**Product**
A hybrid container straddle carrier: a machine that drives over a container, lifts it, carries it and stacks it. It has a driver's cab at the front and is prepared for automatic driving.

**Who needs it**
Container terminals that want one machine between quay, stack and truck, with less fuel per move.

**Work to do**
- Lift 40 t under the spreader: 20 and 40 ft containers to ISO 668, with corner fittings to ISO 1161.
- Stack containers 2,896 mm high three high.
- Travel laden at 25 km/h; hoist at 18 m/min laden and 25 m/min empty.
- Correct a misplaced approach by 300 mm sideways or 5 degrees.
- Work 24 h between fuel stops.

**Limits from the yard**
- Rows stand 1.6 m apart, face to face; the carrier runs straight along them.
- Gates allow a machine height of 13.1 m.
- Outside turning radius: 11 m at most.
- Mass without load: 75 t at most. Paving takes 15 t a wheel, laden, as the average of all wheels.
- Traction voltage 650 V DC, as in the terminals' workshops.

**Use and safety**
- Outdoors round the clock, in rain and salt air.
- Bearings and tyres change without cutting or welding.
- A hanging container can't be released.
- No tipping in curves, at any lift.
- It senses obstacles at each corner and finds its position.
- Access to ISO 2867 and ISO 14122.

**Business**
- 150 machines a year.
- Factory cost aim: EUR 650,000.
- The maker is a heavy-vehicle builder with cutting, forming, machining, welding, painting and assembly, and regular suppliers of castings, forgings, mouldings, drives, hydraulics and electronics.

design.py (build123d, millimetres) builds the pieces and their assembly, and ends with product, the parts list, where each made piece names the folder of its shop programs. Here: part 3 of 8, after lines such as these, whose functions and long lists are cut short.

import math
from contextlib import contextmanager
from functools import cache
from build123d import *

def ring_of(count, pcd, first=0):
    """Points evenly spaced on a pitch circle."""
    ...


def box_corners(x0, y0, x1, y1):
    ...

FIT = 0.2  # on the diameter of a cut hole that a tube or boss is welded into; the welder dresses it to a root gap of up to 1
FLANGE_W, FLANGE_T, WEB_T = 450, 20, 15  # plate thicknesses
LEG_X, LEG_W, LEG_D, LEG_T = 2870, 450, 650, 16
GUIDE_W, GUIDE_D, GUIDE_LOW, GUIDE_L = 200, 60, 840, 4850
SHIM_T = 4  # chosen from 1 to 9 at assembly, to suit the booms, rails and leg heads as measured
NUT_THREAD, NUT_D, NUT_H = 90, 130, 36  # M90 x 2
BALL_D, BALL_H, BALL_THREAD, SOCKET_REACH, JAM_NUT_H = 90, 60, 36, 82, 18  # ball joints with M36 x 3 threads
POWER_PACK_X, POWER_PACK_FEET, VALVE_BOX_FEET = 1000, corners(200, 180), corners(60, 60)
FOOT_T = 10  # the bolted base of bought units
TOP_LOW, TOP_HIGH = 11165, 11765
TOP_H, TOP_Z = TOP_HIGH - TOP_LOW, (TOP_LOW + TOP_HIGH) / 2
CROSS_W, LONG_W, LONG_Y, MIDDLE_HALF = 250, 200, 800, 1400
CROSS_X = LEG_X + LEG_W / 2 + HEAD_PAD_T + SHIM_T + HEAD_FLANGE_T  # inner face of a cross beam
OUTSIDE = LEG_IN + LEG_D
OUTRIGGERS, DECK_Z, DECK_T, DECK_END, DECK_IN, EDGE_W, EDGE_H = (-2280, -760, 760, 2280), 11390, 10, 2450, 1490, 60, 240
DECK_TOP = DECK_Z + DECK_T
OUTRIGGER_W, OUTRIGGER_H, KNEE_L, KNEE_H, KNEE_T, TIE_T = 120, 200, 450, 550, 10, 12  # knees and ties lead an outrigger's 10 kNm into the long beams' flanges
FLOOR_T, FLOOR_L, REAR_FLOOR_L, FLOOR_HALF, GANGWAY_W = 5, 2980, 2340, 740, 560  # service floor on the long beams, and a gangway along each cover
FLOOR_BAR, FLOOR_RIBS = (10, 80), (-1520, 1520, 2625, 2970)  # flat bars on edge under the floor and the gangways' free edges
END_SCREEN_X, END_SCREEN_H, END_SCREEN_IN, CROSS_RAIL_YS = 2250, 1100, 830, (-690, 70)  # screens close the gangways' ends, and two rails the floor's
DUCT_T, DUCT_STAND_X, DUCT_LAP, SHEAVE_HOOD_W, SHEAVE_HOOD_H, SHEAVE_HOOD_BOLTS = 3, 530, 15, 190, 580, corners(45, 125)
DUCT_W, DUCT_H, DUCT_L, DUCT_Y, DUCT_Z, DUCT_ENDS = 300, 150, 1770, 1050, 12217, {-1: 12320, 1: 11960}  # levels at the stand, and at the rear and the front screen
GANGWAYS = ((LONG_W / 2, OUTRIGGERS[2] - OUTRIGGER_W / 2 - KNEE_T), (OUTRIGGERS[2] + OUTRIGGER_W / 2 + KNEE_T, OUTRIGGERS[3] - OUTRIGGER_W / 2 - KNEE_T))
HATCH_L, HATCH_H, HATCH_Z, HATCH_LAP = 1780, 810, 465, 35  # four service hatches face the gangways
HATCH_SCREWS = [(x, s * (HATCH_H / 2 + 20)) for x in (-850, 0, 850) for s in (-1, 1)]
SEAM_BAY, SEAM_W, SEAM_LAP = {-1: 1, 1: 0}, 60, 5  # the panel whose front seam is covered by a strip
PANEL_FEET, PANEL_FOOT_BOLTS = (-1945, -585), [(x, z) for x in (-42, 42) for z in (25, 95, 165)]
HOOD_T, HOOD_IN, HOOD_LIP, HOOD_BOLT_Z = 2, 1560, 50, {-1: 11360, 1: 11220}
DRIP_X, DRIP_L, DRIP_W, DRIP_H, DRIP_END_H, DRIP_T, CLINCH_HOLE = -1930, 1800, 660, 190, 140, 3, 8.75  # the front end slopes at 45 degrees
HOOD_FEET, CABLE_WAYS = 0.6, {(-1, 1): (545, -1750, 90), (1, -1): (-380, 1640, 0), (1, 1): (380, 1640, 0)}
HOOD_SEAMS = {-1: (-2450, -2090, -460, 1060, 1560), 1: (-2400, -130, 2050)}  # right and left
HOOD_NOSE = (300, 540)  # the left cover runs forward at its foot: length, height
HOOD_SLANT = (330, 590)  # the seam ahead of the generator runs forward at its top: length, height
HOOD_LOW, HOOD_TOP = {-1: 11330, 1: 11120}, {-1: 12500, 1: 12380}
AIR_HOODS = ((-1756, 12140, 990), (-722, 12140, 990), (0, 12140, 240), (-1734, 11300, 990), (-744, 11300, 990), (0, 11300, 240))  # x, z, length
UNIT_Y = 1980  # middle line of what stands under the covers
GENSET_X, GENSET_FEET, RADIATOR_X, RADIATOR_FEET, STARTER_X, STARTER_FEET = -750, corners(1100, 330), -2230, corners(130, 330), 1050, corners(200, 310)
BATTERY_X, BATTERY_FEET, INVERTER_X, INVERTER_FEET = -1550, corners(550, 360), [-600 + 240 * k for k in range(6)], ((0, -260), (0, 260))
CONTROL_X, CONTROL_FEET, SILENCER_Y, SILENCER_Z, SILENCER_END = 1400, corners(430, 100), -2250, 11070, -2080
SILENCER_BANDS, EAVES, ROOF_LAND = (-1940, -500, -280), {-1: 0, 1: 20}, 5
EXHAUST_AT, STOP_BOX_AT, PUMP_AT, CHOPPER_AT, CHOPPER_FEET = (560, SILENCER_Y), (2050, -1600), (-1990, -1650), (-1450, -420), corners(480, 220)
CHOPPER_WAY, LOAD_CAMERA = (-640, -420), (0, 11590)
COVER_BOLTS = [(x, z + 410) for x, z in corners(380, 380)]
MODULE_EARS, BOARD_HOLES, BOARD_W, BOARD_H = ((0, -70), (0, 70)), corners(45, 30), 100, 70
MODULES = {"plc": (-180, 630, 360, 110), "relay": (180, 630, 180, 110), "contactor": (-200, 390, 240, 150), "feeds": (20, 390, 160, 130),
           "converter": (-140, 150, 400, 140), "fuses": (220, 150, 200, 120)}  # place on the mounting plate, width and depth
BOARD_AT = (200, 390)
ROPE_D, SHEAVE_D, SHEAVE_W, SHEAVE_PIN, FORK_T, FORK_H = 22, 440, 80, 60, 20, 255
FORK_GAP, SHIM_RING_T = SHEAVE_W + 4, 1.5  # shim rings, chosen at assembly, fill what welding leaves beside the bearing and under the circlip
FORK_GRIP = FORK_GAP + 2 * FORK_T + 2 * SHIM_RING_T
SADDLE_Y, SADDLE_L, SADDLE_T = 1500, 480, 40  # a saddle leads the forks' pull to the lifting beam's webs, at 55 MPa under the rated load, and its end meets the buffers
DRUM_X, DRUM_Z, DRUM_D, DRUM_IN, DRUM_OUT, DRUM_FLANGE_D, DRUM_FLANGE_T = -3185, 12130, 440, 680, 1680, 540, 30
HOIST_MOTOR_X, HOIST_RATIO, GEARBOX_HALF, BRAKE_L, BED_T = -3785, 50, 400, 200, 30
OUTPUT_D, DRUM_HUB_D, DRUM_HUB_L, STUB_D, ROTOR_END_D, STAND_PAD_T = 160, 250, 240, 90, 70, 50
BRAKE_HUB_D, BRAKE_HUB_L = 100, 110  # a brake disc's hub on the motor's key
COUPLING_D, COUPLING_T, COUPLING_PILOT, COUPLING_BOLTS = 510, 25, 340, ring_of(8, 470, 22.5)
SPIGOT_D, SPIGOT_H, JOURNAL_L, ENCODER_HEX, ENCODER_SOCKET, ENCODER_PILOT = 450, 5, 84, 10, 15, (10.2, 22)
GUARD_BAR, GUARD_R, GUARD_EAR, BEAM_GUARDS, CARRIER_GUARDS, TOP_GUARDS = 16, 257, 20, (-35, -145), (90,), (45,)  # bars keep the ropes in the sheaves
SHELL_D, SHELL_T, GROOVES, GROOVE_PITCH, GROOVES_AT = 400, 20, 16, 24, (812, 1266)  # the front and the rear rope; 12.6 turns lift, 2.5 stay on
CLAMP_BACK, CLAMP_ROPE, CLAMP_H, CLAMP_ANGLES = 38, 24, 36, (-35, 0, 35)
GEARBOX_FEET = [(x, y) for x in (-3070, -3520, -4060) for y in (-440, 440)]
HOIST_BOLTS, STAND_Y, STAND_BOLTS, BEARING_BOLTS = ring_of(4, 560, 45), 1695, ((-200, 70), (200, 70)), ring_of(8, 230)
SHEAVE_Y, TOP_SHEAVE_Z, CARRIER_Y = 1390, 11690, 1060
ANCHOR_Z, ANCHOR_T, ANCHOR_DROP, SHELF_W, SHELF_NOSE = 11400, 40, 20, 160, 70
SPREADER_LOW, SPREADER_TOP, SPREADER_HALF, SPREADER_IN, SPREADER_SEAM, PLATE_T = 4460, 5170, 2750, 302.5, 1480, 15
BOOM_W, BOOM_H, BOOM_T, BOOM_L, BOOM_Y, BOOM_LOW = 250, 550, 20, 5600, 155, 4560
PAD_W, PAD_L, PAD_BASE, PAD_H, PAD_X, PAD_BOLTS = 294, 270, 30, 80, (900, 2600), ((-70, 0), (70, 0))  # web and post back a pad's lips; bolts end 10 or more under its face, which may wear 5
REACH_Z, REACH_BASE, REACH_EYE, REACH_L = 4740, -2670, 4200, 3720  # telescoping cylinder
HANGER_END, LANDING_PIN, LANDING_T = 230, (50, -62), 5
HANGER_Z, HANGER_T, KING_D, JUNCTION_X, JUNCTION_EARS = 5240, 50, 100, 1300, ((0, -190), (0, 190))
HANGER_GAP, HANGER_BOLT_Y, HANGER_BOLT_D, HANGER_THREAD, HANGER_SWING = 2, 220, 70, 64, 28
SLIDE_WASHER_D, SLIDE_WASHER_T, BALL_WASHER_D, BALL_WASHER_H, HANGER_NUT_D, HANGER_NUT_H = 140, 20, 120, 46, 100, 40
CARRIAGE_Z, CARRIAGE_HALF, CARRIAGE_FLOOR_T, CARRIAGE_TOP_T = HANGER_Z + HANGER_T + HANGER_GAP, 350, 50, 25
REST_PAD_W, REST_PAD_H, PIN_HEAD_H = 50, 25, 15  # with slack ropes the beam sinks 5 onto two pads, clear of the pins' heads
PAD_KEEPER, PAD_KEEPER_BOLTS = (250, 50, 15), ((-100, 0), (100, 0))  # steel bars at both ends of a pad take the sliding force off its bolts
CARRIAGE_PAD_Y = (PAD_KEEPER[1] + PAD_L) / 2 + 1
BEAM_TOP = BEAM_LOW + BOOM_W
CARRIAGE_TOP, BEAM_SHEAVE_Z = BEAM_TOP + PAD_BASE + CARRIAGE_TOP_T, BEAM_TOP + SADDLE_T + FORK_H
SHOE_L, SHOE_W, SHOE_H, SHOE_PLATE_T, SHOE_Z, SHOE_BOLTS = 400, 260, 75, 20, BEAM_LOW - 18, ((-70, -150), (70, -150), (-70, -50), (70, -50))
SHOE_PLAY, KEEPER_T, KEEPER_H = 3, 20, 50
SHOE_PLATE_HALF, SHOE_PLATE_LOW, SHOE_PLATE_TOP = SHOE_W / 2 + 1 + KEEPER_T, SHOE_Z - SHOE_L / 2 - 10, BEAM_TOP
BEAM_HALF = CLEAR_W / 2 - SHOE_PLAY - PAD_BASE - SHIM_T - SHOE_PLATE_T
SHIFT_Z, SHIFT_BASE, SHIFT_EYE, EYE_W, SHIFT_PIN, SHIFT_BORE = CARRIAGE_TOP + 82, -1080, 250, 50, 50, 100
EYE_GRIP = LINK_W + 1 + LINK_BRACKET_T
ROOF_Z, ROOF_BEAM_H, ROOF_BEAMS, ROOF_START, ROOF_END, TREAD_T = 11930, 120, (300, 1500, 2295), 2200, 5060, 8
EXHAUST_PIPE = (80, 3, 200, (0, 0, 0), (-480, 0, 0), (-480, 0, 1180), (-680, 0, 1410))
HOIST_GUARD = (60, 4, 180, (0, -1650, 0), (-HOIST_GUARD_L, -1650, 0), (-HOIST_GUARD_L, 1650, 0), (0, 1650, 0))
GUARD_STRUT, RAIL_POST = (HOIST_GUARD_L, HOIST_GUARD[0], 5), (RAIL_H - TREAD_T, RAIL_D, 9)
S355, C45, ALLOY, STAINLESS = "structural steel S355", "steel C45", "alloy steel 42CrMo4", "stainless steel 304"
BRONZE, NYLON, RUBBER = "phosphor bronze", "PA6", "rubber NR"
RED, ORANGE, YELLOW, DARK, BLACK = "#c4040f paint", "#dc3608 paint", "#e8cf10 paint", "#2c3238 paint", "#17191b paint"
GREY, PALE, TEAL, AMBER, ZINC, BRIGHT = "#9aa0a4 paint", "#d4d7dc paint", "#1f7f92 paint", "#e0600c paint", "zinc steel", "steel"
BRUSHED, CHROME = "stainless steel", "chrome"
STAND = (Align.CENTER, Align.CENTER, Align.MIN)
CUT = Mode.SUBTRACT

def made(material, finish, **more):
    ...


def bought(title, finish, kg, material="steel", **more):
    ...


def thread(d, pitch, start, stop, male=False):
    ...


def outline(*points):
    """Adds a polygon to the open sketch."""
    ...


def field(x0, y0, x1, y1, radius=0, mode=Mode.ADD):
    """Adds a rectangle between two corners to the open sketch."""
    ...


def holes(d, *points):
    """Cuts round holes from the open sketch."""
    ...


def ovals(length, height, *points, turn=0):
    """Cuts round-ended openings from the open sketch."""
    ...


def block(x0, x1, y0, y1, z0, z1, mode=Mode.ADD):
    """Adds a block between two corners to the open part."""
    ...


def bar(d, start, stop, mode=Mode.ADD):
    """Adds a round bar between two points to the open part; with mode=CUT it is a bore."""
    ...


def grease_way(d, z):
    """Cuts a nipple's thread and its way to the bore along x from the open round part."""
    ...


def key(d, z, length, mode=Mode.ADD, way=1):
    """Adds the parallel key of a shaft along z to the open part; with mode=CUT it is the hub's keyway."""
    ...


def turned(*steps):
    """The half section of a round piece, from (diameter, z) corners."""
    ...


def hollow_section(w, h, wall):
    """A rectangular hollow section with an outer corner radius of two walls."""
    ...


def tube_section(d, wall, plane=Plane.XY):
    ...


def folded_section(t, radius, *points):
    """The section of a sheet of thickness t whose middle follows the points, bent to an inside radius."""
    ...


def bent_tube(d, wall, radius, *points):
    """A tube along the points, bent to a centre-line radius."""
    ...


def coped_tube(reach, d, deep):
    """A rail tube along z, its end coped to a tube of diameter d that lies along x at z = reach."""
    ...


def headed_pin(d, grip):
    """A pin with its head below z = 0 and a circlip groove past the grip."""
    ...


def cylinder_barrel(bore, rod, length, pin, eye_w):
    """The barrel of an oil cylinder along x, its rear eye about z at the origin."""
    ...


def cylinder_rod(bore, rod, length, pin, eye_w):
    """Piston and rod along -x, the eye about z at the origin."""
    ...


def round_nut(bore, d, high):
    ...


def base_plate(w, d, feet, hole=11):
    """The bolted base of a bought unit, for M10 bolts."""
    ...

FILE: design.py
@made(S355, ORANGE)
def make_outrigger():
    with BuildPart() as part:
        extrude(hollow_section(OUTRIGGER_W, OUTRIGGER_H, 10), OUTSIDE - EDGE_W - LONG_Y - LONG_W / 2)
        for y in (-120, 120):
            at = -SILENCER_Y - LONG_Y - LONG_W / 2 + y
            bar(10, (0, -100, at), (0, -85, at), CUT)  # M10 for the silencer; elsewhere they drain the tube
    return part.part


@made(S355, ORANGE)
def make_outrigger_knee():
    with BuildPart() as part:
        with BuildSketch():
            outline((0, 0), (KNEE_L, 0), (KNEE_L, OUTRIGGER_H), (40, KNEE_H), (0, KNEE_H))
        extrude(amount=KNEE_T)
    return part.part


@made(S355, ORANGE)
def make_tie_plate():
    with BuildPart() as part:
        with BuildSketch():
            field(LONG_W / 2 - LONG_Y, DECK_Z - OUTRIGGER_H - TOP_Z, LONG_Y - LONG_W / 2, TOP_H / 2)
            ovals(420, 220, (-300, 10), (300, 10))
        extrude(amount=TIE_T)
    return part.part


@made(S355, DARK)
def make_front_service_floor():
    return tread(0, -FLOOR_HALF, FLOOR_L, FLOOR_HALF, t=FLOOR_T)


@made(S355, DARK)
def make_rear_service_floor():
    return tread(-REAR_FLOOR_L, -FLOOR_HALF, 0, FLOOR_HALF, {11: [(CHOPPER_AT[0] + u, CHOPPER_AT[1] + v) for u, v in CHOPPER_FEET], 60: [CHOPPER_WAY]}, FLOOR_T)


def gangway(start, stop):
    return tread((start - stop) / 2, -GANGWAY_W / 2, (stop - start) / 2, GANGWAY_W / 2, t=FLOOR_T)


@made(S355, DARK)
def make_short_gangway():
    return gangway(*GANGWAYS[0])


@made(S355, DARK)
def make_long_gangway():
    return gangway(*GANGWAYS[1])


@made(S355, DARK)
def make_floor_rib():
    with BuildPart() as part:  # the outriggers stand as far apart as the long beams
        Box(*FLOOR_BAR, 2 * LONG_Y - LONG_W)
    return part.part


def duct_opening(z):
    """Cuts the way for a slanting duct from the open sketch."""
    with Locations((DUCT_Y, z)):
        Rectangle(DUCT_W + FIT, DUCT_H + 4, mode=CUT)


def end_screen(end):
    wall, top = LONG_Y + LONG_W / 2, DECK_Z + END_SCREEN_H
    with BuildPart() as part:
        with BuildSketch() as shape:
            outline((wall, DECK_Z), (DECK_IN, DECK_Z), (DECK_IN, top), (END_SCREEN_IN, top), (END_SCREEN_IN, TOP_HIGH), (wall, TOP_HIGH))
            fillet(shape.vertices().group_by(Axis.Y)[-1], 60)
            duct_opening(DUCT_ENDS[end])
        extrude(amount=TREAD_T)
    return part.part


@made(S355, DARK)
def make_rear_end_screen():
    return end_screen(-1)


@made(S355, DARK)
def make_front_end_screen():
    return end_screen(1)


@made(S355, DARK)
def make_duct_stand():
    top, outer = TOP_HIGH + SHEAVE_HOOD_H + 20, DUCT_Y + DUCT_W / 2 + 25
    with BuildPart() as part:  # also closes the end of the sheave's hood
        with BuildSketch():
            outline((FLOOR_HALF + 10, TOP_HIGH), (outer, TOP_HIGH), (outer, top), (LONG_Y + 80, top))
            duct_opening(DUCT_Z)
        extrude(amount=TREAD_T)
    return part.part


@made(S355, DARK)
def make_rope_duct():
    with BuildPart() as part:
        extrude(hollow_section(DUCT_W, DUCT_H, 4), DUCT_L / 2, both=True)
    return part.part


@made(S355, DARK)
def make_sheave_hood():
    wall, foot, top = SHEAVE_HOOD_W / 2, DUCT_T / 2, SHEAVE_HOOD_H - DUCT_T / 2
    with BuildPart() as part:  # one of two halves, which are welded along the top
        extrude(folded_section(DUCT_T, 2 * DUCT_T, (0, top), (wall, top), (wall, foot), (wall + 50, foot)), DUCT_STAND_X - 2 * DUCT_LAP, both=True)
        for z, x in SHEAVE_HOOD_BOLTS[1::2]:
            bar(11, (x, 0, z), (x, DUCT_T, z), CUT)
    return part.part


def hood_bolts(hand, bay):
    """Where the bolts of one outer cover panel stand along x."""
    return HOOD_SEAMS[hand][bay] + 90, HOOD_SEAMS[hand][bay + 1] - 90


@made(S355, DARK)
def make_edge_beam():
    with BuildPart() as part:  # each face is tapped for the cover on its side
        extrude(hollow_section(EDGE_W, EDGE_H, 10), DECK_END, both=True)
        for hand, seams in HOOD_SEAMS.items():
            high = HOOD_BOLT_Z[hand] - DECK_Z + EDGE_H / 2
            for x in [x for bay in range(len(seams) - 1) for x in hood_bolts(hand, bay)]:
                bar(10, (hand * EDGE_W / 2, high, x), (hand * 15, high, x), CUT)  # M10
    return part.part


def hood_feet(hand):
    start, stop = HOOD_SEAMS[hand][0], HOOD_SEAMS[hand][-1]
    return [((start + stop) / 2 + (a + b * HOOD_FEET) * (stop - start) / 4, hand * (HOOD_IN - 28)) for a in (-1, 1) for b in (-1, 1)]


def deck(hand, end):
    units = {-1: [(GENSET_X, GENSET_FEET), (RADIATOR_X, RADIATOR_FEET), (STARTER_X, STARTER_FEET)], 1: [(BATTERY_X, BATTERY_FEET), (CONTROL_X, CONTROL_FEET), *[(x, INVERTER_FEET) for x in INVERTER_X]]}
    tapped = [(x + u, hand * UNIT_Y + v) for x, feet in units[hand] for u, v in feet] + hood_feet(hand)
    tapped += [(x + u, y + v) for x, y in (STOP_BOX_AT, PUMP_AT) for u, v in VALVE_BOX_FEET if hand < 0]
    with BuildPart() as part:
        with BuildSketch():
            field(0, hand * DECK_IN, end * DECK_END, hand * OUTSIDE)
            holes(10, *[p for p in tapped if p[0] * end > 0])  # M10
            if (hand, end) in CABLE_WAYS:
                x, y, turn = CABLE_WAYS[hand, end]
                ovals(360 if turn else 580, 110, (x, y), turn=turn)
            if (hand, end) == (-1, 1):
                holes(100, EXHAUST_AT)
        extrude(amount=DECK_T)
    return part.part


@made(S355, DARK)
def make_right_rear_deck():
    return deck(-1, -1)


@made(S355, DARK)
def make_right_front_deck():
    return deck(-1, 1)


@made(S355, DARK)
def make_left_rear_deck():
    return deck(1, -1)


@made(S355, DARK)
def make_left_front_deck():
    return deck(1, 1)


# ---- Stainless covers; a wall's section lies in (outward, up), and z runs along the machine
def roof_middles(hand):
    """The roof and the back of a cover are each made in two halves."""
    start, stop = HOOD_SEAMS[hand][0], HOOD_SEAMS[hand][-1]
    return (3 * start + stop) / 4, (start + 3 * stop) / 4

def roof_screws(hand):
    """Where the screws of the outer panels stand along half a roof."""
    reach = (HOOD_SEAMS[hand][-1] - HOOD_SEAMS[hand][0]) / 4 - 100
    return -reach, 0, reach


def lip_screws(hand, bay):
    return [x for x in (middle + u for middle in roof_middles(hand) for u in roof_screws(hand)) if HOOD_SEAMS[hand][bay] < x < HOOD_SEAMS[hand][bay + 1]]


def panel_feet(hand, bay):
    return [x for x in PANEL_FEET if hand < 0 and HOOD_SEAMS[hand][bay] < x < HOOD_SEAMS[hand][bay + 1]]


def hood_wall(hand, bay, nose=None, slant=0):
    """An outer panel; slant is 1 for the one above the slanting seam and -1 for the one below."""
    start, stop = (hand * x for x in HOOD_SEAMS[hand][bay:bay + 2])
    low, top = HOOD_LOW[hand], HOOD_TOP[hand] - 1.5 * HOOD_T
    run, rise = HOOD_SLANT
    stop -= run * (slant > 0)
    with BuildPart() as part:
        extrude(Pos(0, 0, min(start, stop) + 1) * folded_section(HOOD_T, HOOD_T, (HOOD_T / 2, 0), (HOOD_T / 2, top - low), (-HOOD_LIP, top - low)), abs(stop - start) - 2)
        if slant:
            seam, edge = slant - HOOD_SEAMS[hand][3], 0 if slant > 0 else top - low + HOOD_T
            with BuildSketch(Plane.YZ):
                outline((edge, seam), (top - low - rise, seam), (top - low - 20, seam - run), (edge, seam - run))
            extrude(amount=HOOD_LIP, both=True, mode=CUT)
        if nose:
            with BuildSketch(Plane.YZ):
                outline((0, stop - 1), (0, stop + nose[0]), (nose[1], stop - 1))
            extrude(amount=HOOD_T)
        for x, z in [(x, HOOD_BOLT_Z[hand]) for x in hood_bolts(hand, bay)] + [(x + u, DECK_TOP + v) for x in panel_feet(hand, bay) for u, v in PANEL_FOOT_BOLTS]:
            bar(11, (0, z - low, hand * x), (HOOD_T, z - low, hand * x), CUT)
        for x in lip_screws(hand, bay):
            bar(CLINCH_HOLE, (-HOOD_LIP / 2, top - low - HOOD_T, hand * x), (-HOOD_LIP / 2, top - low + HOOD_T, hand * x), CUT)
        for x, z, length in AIR_HOODS if hand > 0 else ():
            if start < x < stop:
                block(0, HOOD_T, z + 105 - low, z + 140 - low, x - length / 2 + 20, x + length / 2 - 20, CUT)  # air slot
    return part.part


@made(STAINLESS, BRUSHED)
def make_radiator_panel():
    return hood_wall(-1, 0)


@made(STAINLESS, BRUSHED)
def make_engine_panel():
    return hood_wall(-1, 1)


@made(STAINLESS, BRUSHED)
def make_generator_panel():
    return hood_wall(-1, 2, slant=1)


@made(STAINLESS, BRUSHED)
def make_starter_panel():
    return hood_wall(-1, 3, slant=-1)


@made(STAINLESS, BRUSHED)
def make_battery_panel():
    return hood_wall(1, 0)


@made(STAINLESS, BRUSHED)
def make_inverter_panel():
    return hood_wall(1, 1, HOOD_NOSE)


def hood_back(hand):
    half, high = (HOOD_SEAMS[hand][-1] - HOOD_SEAMS[hand][0]) / 4, HOOD_TOP[hand] - DECK_TOP - HOOD_T
    with BuildPart() as part:  # it stands on a flange, and its top edge is welded under the roof
        extrude(folded_section(HOOD_T, HOOD_T, (-HOOD_LIP, HOOD_T / 2), (0, HOOD_T / 2), (0, high)), half, both=True)
        for z in (-HOOD_FEET * half, HOOD_FEET * half):
            bar(11, (-28, 0, z), (-28, HOOD_T, z), CUT)
        with BuildSketch(Plane((0, HATCH_Z, 0), x_dir=(0, 0, 1), z_dir=(1, 0, 0))):
            RectangleRounded(HATCH_L, HATCH_H, 30)
            with Locations(*HATCH_SCREWS):
                Circle(CLINCH_HOLE / 2)
        extrude(amount=HOOD_T, both=True, mode=CUT)
    return part.part


@made(STAINLESS, BRUSHED)
def make_right_hood_back():
    return hood_back(-1)


@made(STAINLESS, BRUSHED)
def make_left_hood_back():
    return hood_back(1)


@made(STAINLESS, BRUSHED)
def make_service_hatch():
    with BuildPart() as part:
        with BuildSketch():
            RectangleRounded(HATCH_L + 2 * HATCH_LAP, HATCH_H + 2 * HATCH_LAP, 20)
            holes(8, *HATCH_SCREWS)
            ovals(130, 35, (-350, 250), (350, 250))  # hand holds
        extrude(amount=HOOD_T)
    return part.part


@made(STAINLESS, BRUSHED)
def make_seam_strip():
    with BuildPart() as part:
        Box(SEAM_W, HOOD_TOP[-1] - HOOD_LOW[-1] - 10, HOOD_T, align=STAND)
    return part.part


@made(S355, ZINC)
def make_panel_foot():
    with BuildPart() as part:  # the engine panel stands on the deck with two of these
        with BuildSketch():
            field(-100, 0, 100, 190)
            holes(10, *PANEL_FOOT_BOLTS)  # M10
        extrude(amount=FOOT_T)
    return part.part


def hood_roof(hand):
    half, wide = (HOOD_SEAMS[hand][-1] - HOOD_SEAMS[hand][0]) / 4, (OUTSIDE - HOOD_IN) / 2
    with BuildPart() as part:
        with BuildSketch():
            field(-half, -hand * (wide + ROOF_LAND), half, hand * (wide + EAVES[hand]))
            holes(8, *[(x, hand * (OUTSIDE - HOOD_IN - HOOD_LIP) / 2) for x in roof_screws(hand)])
        extrude(amount=HOOD_T)
    return part.part


@made(STAINLESS, BRUSHED)
def make_right_hood_roof():
    return hood_roof(-1)


@made(STAINLESS, BRUSHED)
def make_left_hood_roof():
    return hood_roof(1)


def hood_end(hand):
    high, half = HOOD_TOP[hand] - DECK_TOP - HOOD_T, (OUTSIDE - HOOD_IN - HOOD_T / 2) / 2
    with BuildPart() as part:
        with BuildSketch():
            field(-half, 0, half, high)
            field(hand * half, high - 8, hand * (half - HOOD_LIP - 4), high, mode=CUT)  # clears the panel's lip
            ovals(640, 50, *[(0, 200 + 90 * k) for k in range(8)])  # cooling air
        extrude(amount=HOOD_T)
    return part.part


@made(STAINLESS, BRUSHED)
def make_right_hood_end():
    return hood_end(-1)


@made(STAINLESS, BRUSHED)
def make_left_hood_end():
    return hood_end(1)


def air_hood(length):
    with BuildPart() as part:
        extrude(folded_section(HOOD_T, HOOD_T, (HOOD_T / 2, 195), (HOOD_T / 2, 165), (34, 135), (34, 0)), length / 2, both=True)
    return part.part


@made(STAINLESS, BRUSHED)
def make_long_air_hood():
    return air_hood(AIR_HOODS[0][2])


@made(STAINLESS, BRUSHED)
def make_short_air_hood():
    return air_hood(AIR_HOODS[2][2])


COWL, COWL_HALF = ((0, 0), (200, -40), (260, -400)), 380


@made(STAINLESS, BRUSHED)
def make_air_cowl():
    with BuildPart() as part:
        extrude(folded_section(HOOD_T, HOOD_T, *COWL), COWL_HALF, both=True)
    return part.part


@made(STAINLESS, BRUSHED)
def make_cowl_cheek():
    with BuildPart() as part:
        with BuildSketch():
            outline(*COWL, (0, -440))
        extrude(amount=HOOD_T)
    return part.part


@made(S355, PALE)
def make_drip_tray():
    radius, mid, half = 2 * DRIP_T, DRIP_T / 2, DRIP_W / 2
    bend, seam = radius + DRIP_T, half - DRIP_T - 0.4
    toe = DRIP_L - (radius + mid) * math.tan(math.radians(45 / 2))
    with BuildPart() as part:  # four flanges of one blank, welded at the corners; the ends are lower, to pass the brake's ram
        extrude(Pos(0, 0, bend) * folded_section(DRIP_T, radius, (mid - half, DRIP_H), (mid - half, mid), (half - mid, mid), (half - mid, DRIP_H)), toe - bend, dir=(0, 0, 1))
        extrude(Plane.YZ * folded_section(DRIP_T, radius, (DRIP_END_H, mid), (mid, mid), (mid, DRIP_L), (DRIP_END_H, DRIP_L + DRIP_END_H - mid)), half - bend, both=True)
        with BuildSketch(Plane.YZ):  # past their bends the ends widen to meet the sides
            field(bend, 0, DRIP_END_H, DRIP_T)
            with Locations(Pos(mid, DRIP_L) * Rot(0, 0, 45)):
                field(bend, -mid, (DRIP_END_H - mid) * math.sqrt(2), mid)
        extrude(amount=seam, both=True)
        with BuildSketch(Plane.YZ.offset(-half), Plane.YZ.offset(half - DRIP_T)):
            outline((bend, DRIP_T), (DRIP_H, DRIP_T), (DRIP_H, DRIP_L + DRIP_H - mid), (bend, DRIP_L + bend - mid))
        extrude(amount=DRIP_T)
    return part.part


# ---- Power unit and controls, under the covers
@bought("diesel generator set 4.4 l, 77 kW, 425 Nm, with rectifier, 650 V DC 115 A, and a fuel valve that shuts without current, on a skid with a day tank and float switch", GREY, 950)
def make_generator_set():
    with BuildPart() as part:
        extrude(base_plate(2300, 700, GENSET_FEET), FOOT_T)
        block(-1120, 1120, -290, 290, FOOT_T, 120)  # skid and day tank
        block(-1000, 0, -230, 230, 120, 680)  # crankcase
        block(-960, -60, -130, 130, 680, 900)  # cylinder head
        bar(220, (-500, -220, 790), (-180, -220, 790))  # turbocharger
        bar(600, (0, 0, 430), (170, 0, 430))  # flywheel housing
        bar(520, (170, 0, 430), (900, 0, 430))  # generator
        block(350, 800, -200, 200, 660, 850)  # rectifier
        bar(260, (-100, 160, 940), (450, 160, 940))  # air filter
        block(-200, 0, 60, 200, 680, 900)
    return part.part


@bought("radiator with fan 24 V 600 W, with a core and header tank each for engine and inverters", BLACK, 110, "aluminium")
def make_radiator():
    with BuildPart() as part:
        extrude(base_plate(300, 700, RADIATOR_FEET), FOOT_T)
        block(-100, 40, -380, 380, FOOT_T, 1000)
        bar(680, (40, 0, 520), (105, 0, 520))
    return part.part


@bought("coolant pump 24 V 240 W, 40 l/min at 1.5 bar, for 20 mm hoses", BLACK, 4, "aluminium")
def make_coolant_pump():
    with BuildPart() as part:
        extrude(base_plate(160, 160, VALVE_BOX_FEET), FOOT_T)
        block(-40, 40, -25, 25, FOOT_T, 50)
        bar(90, (-80, 0, 80), (80, 0, 80))
    return part.part


@bought("tray of four batteries 12 V 220 Ah with isolator and fuse, for starting and control back-up", BLACK, 250, "lead")
def make_starter_batteries():
    with BuildPart() as part:
        extrude(base_plate(560, 660, STARTER_FEET), FOOT_T)
        for y in (-140, 140):
            block(-260, 260, y - 135, y + 135, FOOT_T, 490)
    return part.part


@bought("liquid-cooled lithium-titanate battery 650 V 30 kWh, 400 A peak, with cell monitoring, thermistors, fuses, contactors and precharge, control plug for 24 V, CAN and two enable channels", DARK, 1400, "aluminium")
def make_traction_battery():
    with BuildPart() as part:
        extrude(base_plate(1560, 760, BATTERY_FEET, 12), FOOT_T)  # ISO 273 coarse, as the feet lie far apart
        block(-780, 780, -310, 310, FOOT_T, 880)
        for x in (-390, 0, 390):
            block(x - 10, x + 10, 290, 310, 60, 830, CUT)
    return part.part


@bought("liquid-cooled inverter 650 V DC, 350 A peak, with DC fuse and safe torque off", GREY, 45, "aluminium")
def make_inverter():
    with BuildPart() as part:
        extrude(base_plate(200, 560, INVERTER_FEET), FOOT_T)
        block(-100, 100, -225, 225, FOOT_T, 530)
        for y in (-120, 0, 120):
            bar(45, (0, y, 530), (0, y, 570))  # power plugs
    return part.part


@bought("brake chopper with stainless grid resistor, 750 V, 480 kW for 15 s, 30 kW continuous, with thermal switch, IP23", BRUSHED, 130, STAINLESS)
def make_brake_chopper():
    with BuildPart() as part:  # takes what lowering and braking return when the battery cannot
        extrude(base_plate(1000, 480, CHOPPER_FEET), FOOT_T)
        block(-450, 450, -240, 240, FOOT_T, 460)
        for y in (-240, 240):
            for z in range(100, 420, 60):
                block(-400, 200, y - 10, y + 10, z, z + 10, CUT)  # louvres
    return part.part


CONTROL_TAPS = [(6, x + u, z + v) for x, z, *_ in MODULES.values() for u, v in MODULE_EARS] + [(3, BOARD_AT[0] + u, BOARD_AT[1] + v) for u, v in BOARD_HOLES]


@bought("control cabinet 800 x 800 x 300, IP65, with mounting plate", PALE, 75,
        threads=[thread(d, {6: 1, 3: 0.5}[d], (-x, -138, z), (-x, -150, z)) for d, x, z in CONTROL_TAPS] + [thread(6, 1, (x, 150, z), (x, 130, z)) for x, z in COVER_BOLTS])
def make_control_cabinet():
    with BuildPart() as part:
        extrude(base_plate(900, 300, CONTROL_FEET), FOOT_T)
        block(-400, 400, -150, 150, FOOT_T, 810)
        block(-398, 398, -138, 150, FOOT_T + 2, 808, CUT)
        for d, x, z in CONTROL_TAPS:
            bar(d, (-x, -138, z), (-x, -150, z), CUT)
        for x, z in COVER_BOLTS:
            block(x - 20, x + 20, 130, 150, z - 20, z + 20)
            bar(6, (x, 150, z), (x, 130, z), CUT)
        block(-400, 400, -100, 100, 300, 560, CUT)  # the gland plates are left out
    return part.part


@bought("cabinet cover 800 x 800 with gasket", PALE, 10)
def make_control_door():
    with BuildPart() as part:
        block(-400, 400, 150, 152, FOOT_T, 810)
        for x, z in COVER_BOLTS:
            bar(6.6, (x, 150, z), (x, 152, z), CUT)
    return part.part


def module(name):
    w, d = MODULES[name][2:]
    with BuildPart() as part:
        with BuildSketch():
            Rectangle(w, 160)
            holes(6.6, *MODULE_EARS)
        extrude(amount=4)
        block(-w / 2, w / 2, -58, 58, 4, d)
    return part.part


@bought("PLC with I/O, CAN and Ethernet, 24 V 60 W", DARK, 2.5, "ABS")
def make_plc():
    return module("plc")


@bought("configurable safety relay, PL e, with two-channel inputs, safe CAN and eight safe outputs, 24 V", "yellow plastic", 0.8, "ABS")
def make_safety_relay():
    return module("relay")


@bought("pair of DC contactors 750 V 400 A, coils 24 V", BLACK, 6, "copper")
def make_contactors():
    return module("contactor")


@bought("three two-pole DC contactors 750 V, one of 160 A and two of 32 A, coils 24 V, with mirror contacts", BLACK, 4, "copper")
def make_feed_contactors():
    return module("feeds")


@bought("DC converter 650 V to 24 V 200 A", GREY, 9, "aluminium")
def make_converter():
    return module("converter")


@bought("fuse block with insulation monitor and earth bar: 750 V DC fuses 160, 2 x 32 and 10 A, 24 V fuses 2 to 80 A", GREY, 4, "PA6")
def make_fuse_block():
    return module("fuses")


@made("FR4", "green")
def make_stop_board():
    with BuildPart() as part:  # fuses the 24 V of the two stop channels and shows their state
        with BuildSketch():
            Rectangle(BOARD_W, BOARD_H)
            holes(3.2, *BOARD_HOLES)
        extrude(amount=1.6)
    return part.part


@bought("hexagon standoff M3 x 10, male and female, brass", "brass", 0.002, "brass", threads=[thread(3, 0.5, (0, 0, 0), (0, 0, -6), True), thread(3, 0.5, (0, 0, 10), (0, 0, 3))])
def make_standoff():
    with BuildPart() as part:
        with BuildSketch():
            RegularPolygon(2.75, 6, major_radius=False)
        extrude(amount=10)
        bar(3, (0, 0, 0), (0, 0, -6))
        bar(3, (0, 0, 3), (0, 0, 10), CUT)
    return part.part


@bought("exhaust silencer with particle filter and catalyst, stainless", "stainless steel", 90, STAINLESS)
def make_silencer():
    under = DECK_Z - 200 - SILENCER_Z
    with BuildPart() as part:
        bar(190, (SILENCER_END, 0, 0), (1200, 0, 0))
        for x in SILENCER_BANDS:  # clamp bands with their lugs
            bar(205, (x - 15, 0, 0), (x + 15, 0, 0))
            block(x - 10, x + 10, -15, 15, -160, -90)
        bar(110, (900, 0, 0), (900, -90, -110))  # dosing valve
        for x in OUTRIGGERS[1:3]:
            bar(205, (x - 25, 0, 0), (x + 25, 0, 0))
            block(x - 25, x + 25, -40, 40, 80, under)
            block(x - 25, x + 25, -140, 140, under - FOOT_T, under)
            for y in (-120, 120):
                bar(11, (x, y, under - FOOT_T), (x, y, under), CUT)
    return part.part


@made(STAINLESS, "stainless steel")
def make_exhaust_pipe():
    return bent_tube(*EXHAUST_PIPE)


# ---- Hoist
@made(S355, ORANGE)
def make_hoist_bed():
    with BuildPart() as part:
        with BuildSketch():
            field(-4150, -LONG_Y - 100, -3000, LONG_Y + 100, 30)
            holes(24, *GEARBOX_FEET)  # M24
        extrude(amount=BED_T)
    return part.part


@made(S355, ORANGE)
def make_bed_bracket():
    with BuildPart() as part:
        with BuildSketch():
            outline((0, 0), (740, 0), (740, -130), (400, -220), (80, -560), (0, -560))
        extrude(amount=20)
    return part.part


@made(S355, DARK)
def make_hoist_guard():
    return bent_tube(*HOIST_GUARD)


@made(S355, DARK)
def make_guard_strut():
    return coped_tube(*GUARD_STRUT)


GEARBOX = "helical hoist gearbox 50:1, 70 kNm rated, 120 kNm peak, two inputs and two keyed outputs"
GEAR_SPAN = DRUM_X - HOIST_MOTOR_X


@bought(GEARBOX, DARK, 1100, threads=[thread(20, 2.5, (x - GEAR_SPAN, y, s * GEARBOX_HALF), (x - GEAR_SPAN, y, s * (GEARBOX_HALF - 40))) for x, y in HOIST_BOLTS for s in (-1, 1)])
def make_gearbox_case():
    floor = TOP_HIGH + BED_T - DRUM_Z
    with BuildPart() as part:
        with BuildSketch():
            outline((-930, floor), (170, floor), (320, -180), (320, 170), (170, 325), (-770, 325), (-930, 170))
        extrude(amount=GEARBOX_HALF, both=True)
        block(-920, 170, floor, floor + 30, -480, 480)
        for x, y in GEARBOX_FEET:
            bar(26, (x - DRUM_X, floor, y), (x - DRUM_X, floor + 30, y), CUT)
        for x, d in ((0, OUTPUT_D), (-GEAR_SPAN, 100)):
            bar(610, (x, 0, -150.2), (x, 0, 150.2), CUT)
            bar(d + 0.1, (x, 0, -GEARBOX_HALF), (x, 0, GEARBOX_HALF), CUT)
        for s in (-1, 1):
            bar(SPIGOT_D, (-GEAR_SPAN, 0, s * GEARBOX_HALF), (-GEAR_SPAN, 0, s * (GEARBOX_HALF - SPIGOT_H - 1)), CUT)  # centres the brake
            for x, y in HOIST_BOLTS:
                bar(20, (x - GEAR_SPAN, y, s * GEARBOX_HALF), (x - GEAR_SPAN, y, s * (GEARBOX_HALF - 40)), CUT)
    return part.part


@bought(GEARBOX, BRIGHT, 490)
def make_gearbox_output():
    tip = DRUM_IN - COUPLING_T + DRUM_HUB_L
    with BuildPart() as part:
        Cylinder(GEAR_SPAN / 2 - 0.1, 300)  # the gear train
        Cylinder(OUTPUT_D / 2 + 0.02, 2 * tip)  # m6
        for z in (-tip, tip - DRUM_HUB_L):
            for way in (-1, 1):
                key(OUTPUT_D, z, DRUM_HUB_L, way=way)
    return part.part


@bought(GEARBOX, BRIGHT, 250)
def make_gearbox_input():
    with BuildPart() as part:
        Cylinder(GEAR_SPAN / 2 - 0.1, 300)
        Cylinder(50, 2 * GEARBOX_HALF)
        for z in (-GEARBOX_HALF, GEARBOX_HALF - 120):
            bar(ROTOR_END_D, (0, 0, z), (0, 0, z + 120), CUT)
            key(ROTOR_END_D, z, 120, CUT)
    return part.part


HOIST_BRAKE = "spring-applied dry disc brake 2 kNm, electro-hydraulic release 24 V 150 W, with wear switch"
HOIST_MOTOR = "induction hoist motor 90 kW, 400 V 165 A, 590 Nm rated, 1200 Nm peak, 2200 rpm, with encoder and fan"
SPIGOT = ((SPIGOT_D - 2, -SPIGOT_H), (SPIGOT_D - 0.04, 1 - SPIGOT_H), (SPIGOT_D - 0.04, 0))  # h6 in H7


@bought(HOIST_BRAKE, DARK, 90)
def make_hoist_brake():
    with BuildPart() as part:
        revolve(turned((102, -SPIGOT_H), *SPIGOT, (610, 0), (610, 20), (500, 20), (500, BRAKE_L - 20), (610, BRAKE_L - 20), (610, BRAKE_L), (SPIGOT_D, BRAKE_L), (SPIGOT_D, BRAKE_L - SPIGOT_H - 1),
                       (102, BRAKE_L - SPIGOT_H - 1), (102, 115.3), (440, 115.3), (440, 84.7), (102, 84.7)), Axis.Z)
        for x, y in HOIST_BOLTS:
            bar(50, (x, y, 20), (x, y, BRAKE_L - 20))
            bar(22, (x, y, 0), (x, y, BRAKE_L), CUT)
    return part.part


@bought(HOIST_BRAKE, BRIGHT, 33)
def make_hoist_brake_disc():
    start = 115 - BRAKE_HUB_L
    with BuildPart() as part:
        revolve(turned((ROTOR_END_D, start), (BRAKE_HUB_D, start), (BRAKE_HUB_D, 85), (439.6, 85), (439.6, 115), (ROTOR_END_D, 115)), Axis.Z)
        key(ROTOR_END_D, start, BRAKE_HUB_L, CUT)
    return part.part


@bought(HOIST_MOTOR, TEAL, 480)
def make_hoist_stator():
    with BuildPart() as part:
        revolve(turned((80.1, -SPIGOT_H), *SPIGOT, (610, 0), (610, 20), (440, 20), (460, 100), (460, 720), (500, 720), (500, 920), (440, 960), (380, 960), (380, 940), (0, 940), (0, 880), (80.1, 880), (80.1, 700), (301, 700), (301, 100), (80.1, 100)), Axis.Z)
        with BuildSketch(Plane.XY.offset(110)):
            with PolarLocations(238, 24, 7.5):
                Rectangle(24, 12)  # cooling ribs
        extrude(amount=610)
        with BuildSketch(Plane.XY.offset(940)):  # fan grille
            Circle(125)
            Circle(115, mode=CUT)
            Circle(45)
            with PolarLocations(115, 6, 30):
                Rectangle(160, 12)
        extrude(amount=14)
        with BuildSketch(Plane.XY.offset(330)):
            outline((-220, -90), (-280, -90), (-280, -190), (-400, -190), (-440, -140), (-440, 140), (-400, 190), (-280, 190), (-280, 90), (-220, 90))  # terminal box
        extrude(amount=340)
        for x, y in HOIST_BOLTS:
            bar(22, (x, y, 0), (x, y, 20), CUT)
    return part.part


@bought(HOIST_MOTOR, BRIGHT, 260)
def make_hoist_rotor():
    with BuildPart() as part:
        revolve(turned((0, -BRAKE_L - 110), (ROTOR_END_D - 2, -BRAKE_L - 110), (ROTOR_END_D + 0.02, -BRAKE_L - 109), (ROTOR_END_D + 0.02, 0), (80, 0), (80, 100.2), (300, 100.2), (300, 699.8), (80, 699.8), (80, 870), (0, 870)), Axis.Z)
        key(ROTOR_END_D, -BRAKE_L - 110, 230)
    return part.part


def clamp_seats():
    """Where the rope clamps stand on a drum's shell, with z outward and x along the drum."""
    return [Rot(0, 0, a) * Plane((SHELL_D / 2, 0, y - CLAMP_BACK - DRUM_IN - DRUM_FLANGE_T), x_dir=(0, 0, 1), z_dir=(1, 0, 0)).location for y in GROOVES_AT for a in CLAMP_ANGLES]


@made(S355, DARK)
def make_drum_shell():
    with BuildPart() as part:  # the grooves are bought as sleeves, the shell being too large for the lathe
        extrude(tube_section(SHELL_D, SHELL_T), DRUM_OUT - DRUM_IN - 2 * DRUM_FLANGE_T)
        for seat in clamp_seats():
            bar(20, seat.position, (seat * Pos(0, 0, -SHELL_T - 5)).position, CUT)  # M20
    return part.part


@bought("grooved drum sleeve, 400 bore, for 16 turns of 22 mm rope", DARK, 42)
def make_drum_sleeve():
    root, long = DRUM_D - ROPE_D, GROOVES * GROOVE_PITCH
    grooves = [(root + over, GROOVE_PITCH * (k + 0.5) + z) for k in range(GROOVES) for over, z in ((10, -10.5), (0, -4), (0, 4), (10, 10.5))]
    with BuildPart() as part:  # parallel grooves; their cross-overs are left out
        revolve(turned((SHELL_D + 0.2, 0), (root + 10, 0), *grooves, (root + 10, long), (SHELL_D + 0.2, long)), Axis.Z)
    return part.part


@bought("rope clamp plate for 22 mm rope and an M20 bolt", ZINC, 0.6)
def make_rope_clamp():
    with BuildPart() as part:
        block(-30, 36, -30, 30, 0, CLAMP_H)
        block(-12, 36, -30, 30, 0, ROPE_D, CUT)
        bar(22, (0, 0, 0), (0, 0, CLAMP_H), CUT)
    return part.part


@made(S355, DARK)
def make_drum_flange():
    with BuildPart() as part:
        with BuildSketch():
            Circle(DRUM_FLANGE_D / 2)
            holes(DRUM_HUB_D + FIT, (0, 0))
        extrude(amount=DRUM_FLANGE_T)
    return part.part


@made(S355, DARK)
def make_drive_flange():
    with BuildPart() as part:
        with BuildSketch():
            Circle(DRUM_FLANGE_D / 2)
            holes(COUPLING_PILOT + 1, (0, 0))
            holes(24, *COUPLING_BOLTS)  # M24
        extrude(amount=DRUM_FLANGE_T)
    return part.part


@bought("barrel coupling for a rope drum, 160 bore with two keyways, 60 kNm, 115 kN radial, 1.5 degrees and 4 mm of misalignment", BRIGHT, 135)
def make_drum_coupling():
    end = DRUM_HUB_L - COUPLING_T
    with BuildPart() as part:  # the drum lies on it and on a spherical bearing, so that neither needs to be in line
        revolve(turned((OUTPUT_D + 2, -COUPLING_T), (COUPLING_D, -COUPLING_T), (COUPLING_D, 0), (COUPLING_PILOT, 0), (COUPLING_PILOT, 120), (DRUM_HUB_D, 130), (DRUM_HUB_D, end), (OUTPUT_D, end), (OUTPUT_D, 1 - COUPLING_T)), Axis.Z)
        for way in (-1, 1):
            key(OUTPUT_D, -COUPLING_T, DRUM_HUB_L, CUT, way)
        for x, y in COUPLING_BOLTS:
            bar(26, (x, y, 0), (x, y, -COUPLING_T), CUT)
    return part.part


def journal_section():
    return turned((0, -40), (DRUM_HUB_D, -40), (DRUM_HUB_D, 0), (110, 0), (110, 20), (STUB_D + 0.03, 20), (STUB_D + 0.03, JOURNAL_L - 1), (STUB_D - 2, JOURNAL_L), (0, JOURNAL_L))


@made(S355, DARK)
def make_drum_journal():
    pilot, deep = ENCODER_PILOT
    with BuildPart() as part:
        revolve(journal_section(), Axis.Z)
        bar(pilot, (0, 0, JOURNAL_L), (0, 0, JOURNAL_L - deep), CUT)
        with BuildSketch(Plane.XY.offset(JOURNAL_L)):
            RegularPolygon(ENCODER_HEX / 2, 6, major_radius=False)  # drives the encoder
        extrude(amount=-ENCODER_SOCKET, mode=CUT)
    return part.part


@made(S355, DARK)
def make_bearing_stand():
    floor = TOP_HIGH + STAND_PAD_T + 20 - DRUM_Z
    with BuildPart() as part:
        with BuildSketch():
            outline((-250, floor), (250, floor), (290, 60), (250, 290), (-110, 290), (-290, 100))
            holes(181.5, (0, 0))
            holes(16, *BEARING_BOLTS)  # M16
        extrude(amount=30)
    return part.part


def stand_plate(d, t):
    with BuildPart() as part:
        with BuildSketch():
            field(-250, 0, 250, 105)
            holes(d, *STAND_BOLTS)
        extrude(amount=t)
    return part.part


@made(S355, DARK)
def make_stand_foot():
    return stand_plate(26, 20)


@made(S355, ORANGE)
def make_stand_pad():
    return stand_plate(24, STAND_PAD_T)  # M24


DRUM_BEARING = "flanged unit with spherical roller bearing 22218, sealed, 90 bore"


@bought(DRUM_BEARING, DARK, 11, threads=[thread(24, 3, (0, 0, 55), (0, 0, 43))])
def make_drum_bearing():
    with BuildPart() as part:
        revolve(turned((130.1, -28), (180, -28), (180, 0), (270, 0), (270, 15), (190, 15), (180, 55), (24, 55), (24, 43), (130.1, 43), (130.1, 35.2), (150.1, 35.2), (150.1, -25.2), (130.1, -25.2)), Axis.Z)
        for x, y in BEARING_BOLTS:
            bar(18, (x, y, 0), (x, y, 15), CUT)
    return part.part


@bought(DRUM_BEARING, BRIGHT, 5)
def make_drum_bearing_ring():
    with BuildPart() as part:
        revolve(turned((STUB_D, -25), (150, -25), (150, 35), (STUB_D, 35)), Axis.Z)
    return part.part


ENCODER = "absolute drum encoder with upper and lower limit cams, hexagon shaft on a bellows coupling, 24 V, safe CAN"


@bought(ENCODER, BLACK, 0.9, "aluminium", threads=[thread(24, 3, (0, 0, 0), (0, 0, -12), True)])
def make_drum_encoder():
    with BuildPart() as part:
        revolve(turned((12.1, -12), (24, -12), (24, 0), (90, 0), (90, 80), (0, 80), (0, 30.1), (40.2, 30.1), (40.2, 19.9), (12.1, 19.9)), Axis.Z)
    return part.part


@bought(ENCODER, BRIGHT, 0.14)
def make_encoder_shaft():
    with BuildPart() as part:
        revolve(turned((0, -14), (12, -14), (12, 20), (40, 20), (40, 30), (0, 30)), Axis.Z)
        with BuildSketch(Plane.XY.offset(-14)):
            RegularPolygon(ENCODER_HEX / 2 - 0.03, 6, major_radius=False)
        extrude(amount=-14)
    return part.part


SHEAVE = "rope sheave 440 for 22 mm rope, hardened groove, with sealed roller bearings, 60 bore"


@bought(SHEAVE, DARK, 32)
def make_sheave():
    root = SHEAVE_D - ROPE_D - 2
    half = [(100.1, 34), (150, 34), (150, 10), (370, 10), (390, 28), (490, 32), (490, 26), (root + 16, 13), (root, 6)]
    with BuildPart() as part:
        revolve(turned(*half, *[(d, -z) for d, z in half[::-1]]), Axis.Z)
    return part.part


@bought(SHEAVE, BRIGHT, 3.3)
def make_sheave_bearing():
    half = [(SHEAVE_PIN, SHEAVE_W / 2), (116, SHEAVE_W / 2), (116, 34.2), (100, 34.2)]
    with BuildPart() as part:
        revolve(turned(*half, *[(d, -z) for d, z in half[::-1]]), Axis.Z)
    return part.part


@made(C45, ZINC)
def make_sheave_pin():
    return headed_pin(SHEAVE_PIN, FORK_GRIP)


@bought("shim ring DIN 988 60 x 75 x 1.5", BRIGHT, 0.019)
def make_shim_ring():
    with BuildPart() as part:
        extrude(tube_section(75, 7.45), SHIM_RING_T)
    return part.part


def guard_points(angles):
    return [ring_of(1, 2 * GUARD_R, a)[0] for a in angles]


def fork(guards, *shape):
    """A fork plate round its pin, with an ear for each guard bar."""
    with BuildPart() as part:
        with BuildSketch():
            outline(*shape)
            Circle(85)
            for a in guards:
                with Locations(Rot(0, 0, a)):
                    outline((0, -70), (GUARD_R + GUARD_EAR, -GUARD_EAR), (GUARD_R + GUARD_EAR, GUARD_EAR), (0, 70))
            holes(SHEAVE_PIN, (0, 0))
        extrude(amount=FORK_T)
    return part.part


@made(S355, ORANGE)
def make_sheave_fork():
    return fork(BEAM_GUARDS, *box_corners(-85, -FORK_H, 85, 0))


@made(S355, ORANGE)
def make_carrier_fork():
    return fork(CARRIER_GUARDS, *box_corners(-85, -FORK_H, 85, 0))


@made(S355, ORANGE)
def make_rope_guard():
    with BuildPart() as part:
        Cylinder(GUARD_BAR / 2, FORK_GAP)
    return part.part


@made(S355, ORANGE)
def make_top_sheave_fork():
    reach = CROSS_X - LEG_X + SHEAVE_D / 2
    return fork(TOP_GUARDS, (reach, TOP_LOW + 30 - TOP_SHEAVE_Z), (reach, TOP_HIGH - 30 - TOP_SHEAVE_Z), (0, 80), (-60, -55))


@made(S355, ORANGE, threads=[thread(BALL_THREAD, 3, (0, 0, 0), (0, 0, ANCHOR_T))])
def make_anchor_shelf():
    with BuildPart() as part:
        with BuildSketch():
            field(-SHELF_NOSE, -SHELF_W / 2, CROSS_X - LEG_X, SHELF_W / 2)
            holes(BALL_THREAD, (0, 0))  # M36 x 3
        extrude(amount=ANCHOR_T)
    return part.part


@made(S355, ORANGE)
def make_anchor_cheek():
    reach = CROSS_X - LEG_X
    with BuildPart() as part:  # two lead the rope's pull, up to 98 kN, to the cross beam's flanges
        with BuildSketch():
            outline((reach, TOP_LOW + 32 - ANCHOR_Z), (reach, TOP_HIGH - 32 - ANCHOR_Z), (-SHELF_NOSE, ANCHOR_T + 20), (-SHELF_NOSE, -20))
        extrude(amount=PLATE_T)
    return part.part


@bought("adjustable rope anchor M36 x 3 with wedge socket for 22 mm rope and two-channel load cell, 24 V, safe CAN, 125 kN working load", ZINC, 6, threads=[thread(BALL_THREAD, 3, (0, 0, 0), (0, 0, 110), True)])
def make_rope_anchor():
    with BuildPart() as part:
        revolve(turned((0, 110), (BALL_THREAD, 110), (BALL_THREAD, 0), (80, 0), (80, -70), (44, -200), (0, -200)), Axis.Z)
    return part.part


@made(S355, ORANGE)
def make_gusset():
    with BuildPart() as part:
        with BuildSketch():
            outline((0, 0), (210, 0), (210, 25), (25, 190), (0, 190))
        extrude(amount=PLATE_T)
    return part.part


# ---- Lifting beams
@made(S355, ORANGE)
def make_lifting_beam():
    with BuildPart() as part:
        extrude(hollow_section(BOOM_W, BOOM_W, PLATE_T), BEAM_HALF, both=True)
    return part.part


@made(S355, ORANGE)
def make_sheave_saddle():
    with BuildPart() as part:  # welded to the beam's corners
        Box(BOOM_W, SADDLE_L, SADDLE_T, align=STAND)
    return part.part


@made(S355, ORANGE)
def make_shoe_plate():
    with BuildPart() as part:
        with BuildSketch():
            field(-SHOE_PLATE_HALF, SHOE_PLATE_LOW - SHOE_Z, SHOE_PLATE_HALF, SHOE_PLATE_TOP - SHOE_Z)
            holes(11, *SHOE_BOLTS)
        extrude(amount=SHOE_PLATE_T)
    return part.part


@made(S355, ORANGE)
def make_shoe_keeper():
    with BuildPart() as part:  # takes the shoe's fore-and-aft load off its bolts
        Box(KEEPER_T, KEEPER_H, SHOE_PLATE_TOP - SHOE_PLATE_LOW, align=STAND)
    return part.part


def shim(length, width, bolts):
    with BuildPart() as part:
        with BuildSketch():
            Rectangle(length, width)
            holes(11, *bolts)
        extrude(amount=SHIM_T)
    return part.part


@made(S355, ZINC)
def make_shoe_shim():
    return shim(SHOE_W, SHOE_L, SHOE_BOLTS)


@made(S355, ZINC)
def make_pad_shim():
    return shim(PAD_L, PAD_W, PAD_BOLTS)


def slide_pad(width, length, high, inside, tapped):
    with BuildPart() as part:
        Box(length, width, high, align=STAND)
        block(-length / 2, length / 2, -inside / 2, inside / 2, PAD_BASE, high, CUT)
        for x, y in tapped:
            bar(10, (x, y, 0), (x, y, PAD_BASE), CUT)  # M10
    return part.part


@made(NYLON, "black plastic")
def make_guide_shoe():
    return slide_pad(SHOE_W, SHOE_L, SHOE_H, GUIDE_W + 4, [(z, x) for x, z in SHOE_BOLTS])


@made(NYLON, "black plastic")
def make_slide_pad():
    return slide_pad(PAD_W, PAD_L, PAD_H, BOOM_W + 4, PAD_BOLTS)


@made(NYLON, "black plastic")
def make_rest_pad():
    half = PAD_W / 2 + 1
    with BuildPart() as part:
        Box(REST_PAD_W, REST_PAD_H, 2 * half)
        for s in (-1, 1):
            bar(10, (0, 0, s * half), (0, 0, s * (half - 30)), CUT)  # M10
    return part.part

@made(S355, ORANGE)
def make_pad_keeper():
    with BuildPart() as part:
        with BuildSketch():
            Rectangle(*PAD_KEEPER[:2])
            holes(16, *PAD_KEEPER_BOLTS)  # M16
        extrude(amount=PAD_KEEPER[2])
    return part.part


@made(S355, ORANGE)
def make_carriage_side():
    with BuildPart() as part:
        with BuildSketch():
            field(-CARRIAGE_HALF, 0, CARRIAGE_HALF, CARRIAGE_TOP - CARRIAGE_Z)
            ovals(260, 130, (0, 195))
            holes(11, *[(s * 2 * CARRIAGE_PAD_Y, CARRIAGE_FLOOR_T + REST_PAD_H / 2) for s in (-1, 1)])
        extrude(amount=PLATE_T)
    return part.part


@made(S355, ORANGE)
def make_carriage_top():
    with BuildPart() as part:
        with BuildSketch():
            Rectangle(PAD_W + 2, 2 * CARRIAGE_HALF)
            holes(11, *[(0, s * CARRIAGE_PAD_Y + u) for s in (-1, 1) for u, _ in PAD_BOLTS])
            holes(17, *[(x, s * 2 * CARRIAGE_PAD_Y) for s in (-1, 1) for x, _ in PAD_KEEPER_BOLTS])
        extrude(amount=CARRIAGE_TOP_T)
    return part.part


@made(S355, ORANGE)
def make_carriage_floor():
    with BuildPart() as part:
        with BuildSketch():
            Rectangle(PAD_W + 2, 2 * CARRIAGE_HALF)
            holes(KING_D + FIT, (0, 0))
            holes(HANGER_BOLT_D + FIT, (0, -HANGER_BOLT_Y), (0, HANGER_BOLT_Y))
        extrude(amount=CARRIAGE_FLOOR_T)
    return part.part


KING_L = CARRIAGE_Z + CARRIAGE_FLOOR_T - HANGER_Z + HANGER_GAP
HANGER_BOLT_L = CARRIAGE_Z + CARRIAGE_FLOOR_T - HANGER_Z + SLIDE_WASHER_T + BALL_WASHER_H


@made(S355, BRIGHT, threads=[thread(NUT_THREAD, 2, (0, 0, KING_L), (0, 0, KING_L + NUT_H + 6), True)])
def make_king_pin():
    tip = KING_L + NUT_H + 6
    with BuildPart() as part:
        revolve(turned((0, -PIN_HEAD_H), (130, -PIN_HEAD_H), (130, 0), (KING_D, 0), (KING_D, KING_L - 1), (KING_D - 2, KING_L), (NUT_THREAD, KING_L), (NUT_THREAD, tip - 2), (NUT_THREAD - 4, tip), (0, tip)), Axis.Z)
        revolve(turned((NUT_THREAD - 3, KING_L), (KING_D, KING_L), (KING_D, KING_L + 4), (NUT_THREAD - 3, KING_L + 4)), Axis.Z, mode=CUT)  # thread relief
    return part.part


@made(S355, BRIGHT, threads=[thread(HANGER_THREAD, 2, (0, 0, HANGER_BOLT_L - 20), (0, 0, HANGER_BOLT_L + HANGER_NUT_H + 6), True)])
def make_hanger_bolt():
    d, head, start, tip = HANGER_THREAD, HANGER_BOLT_D + 30, HANGER_BOLT_L - 20, HANGER_BOLT_L + HANGER_NUT_H + 6
    with BuildPart() as part:  # free turns of thread lie above the nut, which sets the hanger level
        revolve(turned((0, -PIN_HEAD_H), (head, -PIN_HEAD_H), (head, 0), (HANGER_BOLT_D, 0), (HANGER_BOLT_D, start - 20), (d, start - 5), (d, tip - 2), (d - 4, tip), (0, tip)), Axis.Z)
    return part.part


@made(BRONZE, "bronze")
def make_slide_washer():
    bore = HANGER_BOLT_D + 0.3
    with BuildPart() as part:
        revolve(turned((bore, 0), (SLIDE_WASHER_D, 0), (SLIDE_WASHER_D, SLIDE_WASHER_T), (bore, SLIDE_WASHER_T)), Axis.Z)
        grease_way(SLIDE_WASHER_D, SLIDE_WASHER_T / 2)
    return part.part


@bought("spherical washer with its conical seat, DIN 6319 C and D, for M64, hardened", BRIGHT, 2.4)
def make_spherical_washer():
    with BuildPart() as part:  # keeps bending out of the bolt; the pair is drawn as one
        revolve(turned((78, 0), (BALL_WASHER_D, 0), (BALL_WASHER_D, 32), (BALL_WASHER_D - 8, 34), (BALL_WASHER_D, 38), (BALL_WASHER_D, BALL_WASHER_H), (66, BALL_WASHER_H), (66, 23), (78, 23)), Axis.Z)
    return part.part


@bought("self-locking slotted round nut M64 x 2", BRIGHT, 1.4, threads=[thread(HANGER_THREAD, 2, (0, 0, 0), (0, 0, HANGER_NUT_H))])
def make_hanger_nut():
    return round_nut(HANGER_THREAD, HANGER_NUT_D, HANGER_NUT_H)


@made(S355, ORANGE)
def make_shift_base_lug():
    with BuildPart() as part:
        with BuildSketch():
            outline((-100, BEAM_TOP - SHIFT_Z), (55, BEAM_TOP - SHIFT_Z), (55, 0), (-50, 20))
            Circle(55)
            holes(SHIFT_PIN, (0, 0))
        extrude(amount=PLATE_T)
    return part.part


@made(S355, ORANGE)
def make_shift_eye_lug():
    with BuildPart() as part:
        with BuildSketch():
            outline((-62, CARRIAGE_TOP - SHIFT_Z), (50, CARRIAGE_TOP - SHIFT_Z), (55, 0), (-55, 0))
            Circle(55)
            holes(SHIFT_PIN, (0, 0))
        extrude(amount=PLATE_T)
    return part.part


@made(C45, ZINC)
def make_shift_pin():
    return headed_pin(SHIFT_PIN, EYE_W + 2 * PLATE_T + 1)


@made(ALLOY, ZINC)
def make_eye_pin():
    return headed_pin(30, EYE_GRIP)


# A laden carriage presses its pads with 227 kN and needs 91 kN when they run dry; the cylinder pulls with 118 kN
SHIFT_RAM = "hydraulic cylinder 100/50 x 720, eyes for 50 mm pins, 200 bar, with two-channel position sensor"


@bought(SHIFT_RAM, ORANGE, 28)
def make_shift_barrel():
    return cylinder_barrel(SHIFT_BORE, 50, 910, SHIFT_PIN, EYE_W)


@bought(SHIFT_RAM, "chrome", 17)
def make_shift_piston():
    return cylinder_rod(SHIFT_BORE, 50, 890, SHIFT_PIN, EYE_W)


# ---- Spreader
@made(S355, ORANGE)
def make_spreader_middle_web():
    with BuildPart() as part:
        with BuildSketch():
            field(-SPREADER_SEAM, 0, SPREADER_SEAM, SPREADER_TOP - SPREADER_LOW)
            holes(310, (0, 365))
            ovals(440, 280, (-850, 325), (850, 365))
            holes(10, *[(JUNCTION_X + u, 470 + v) for u, v in JUNCTION_EARS])  # M10
        extrude(amount=WEB_T)
    return part.part


@made(S355, ORANGE)
def make_spreader_end_web():
    horn = HANGER_Z - SPREADER_LOW
    with BuildPart() as part:
        with BuildSketch():
            outline((SPREADER_SEAM, 0), (SPREADER_HALF, 0), (SPREADER_HALF, 280), (LEG_X + HANGER_END, horn - 200), (LEG_X + HANGER_END, horn), (LEG_X - 270, horn), (LEG_X - 340, SPREADER_TOP - SPREADER_LOW), (SPREADER_SEAM, SPREADER_TOP - SPREADER_LOW))
            ovals(440, 280, (1820, 365))
            holes(50, (-REACH_BASE, REACH_Z - SPREADER_LOW))  # the cylinder's pin lies in one web and is driven out through the other
        extrude(amount=WEB_T)
    return part.part
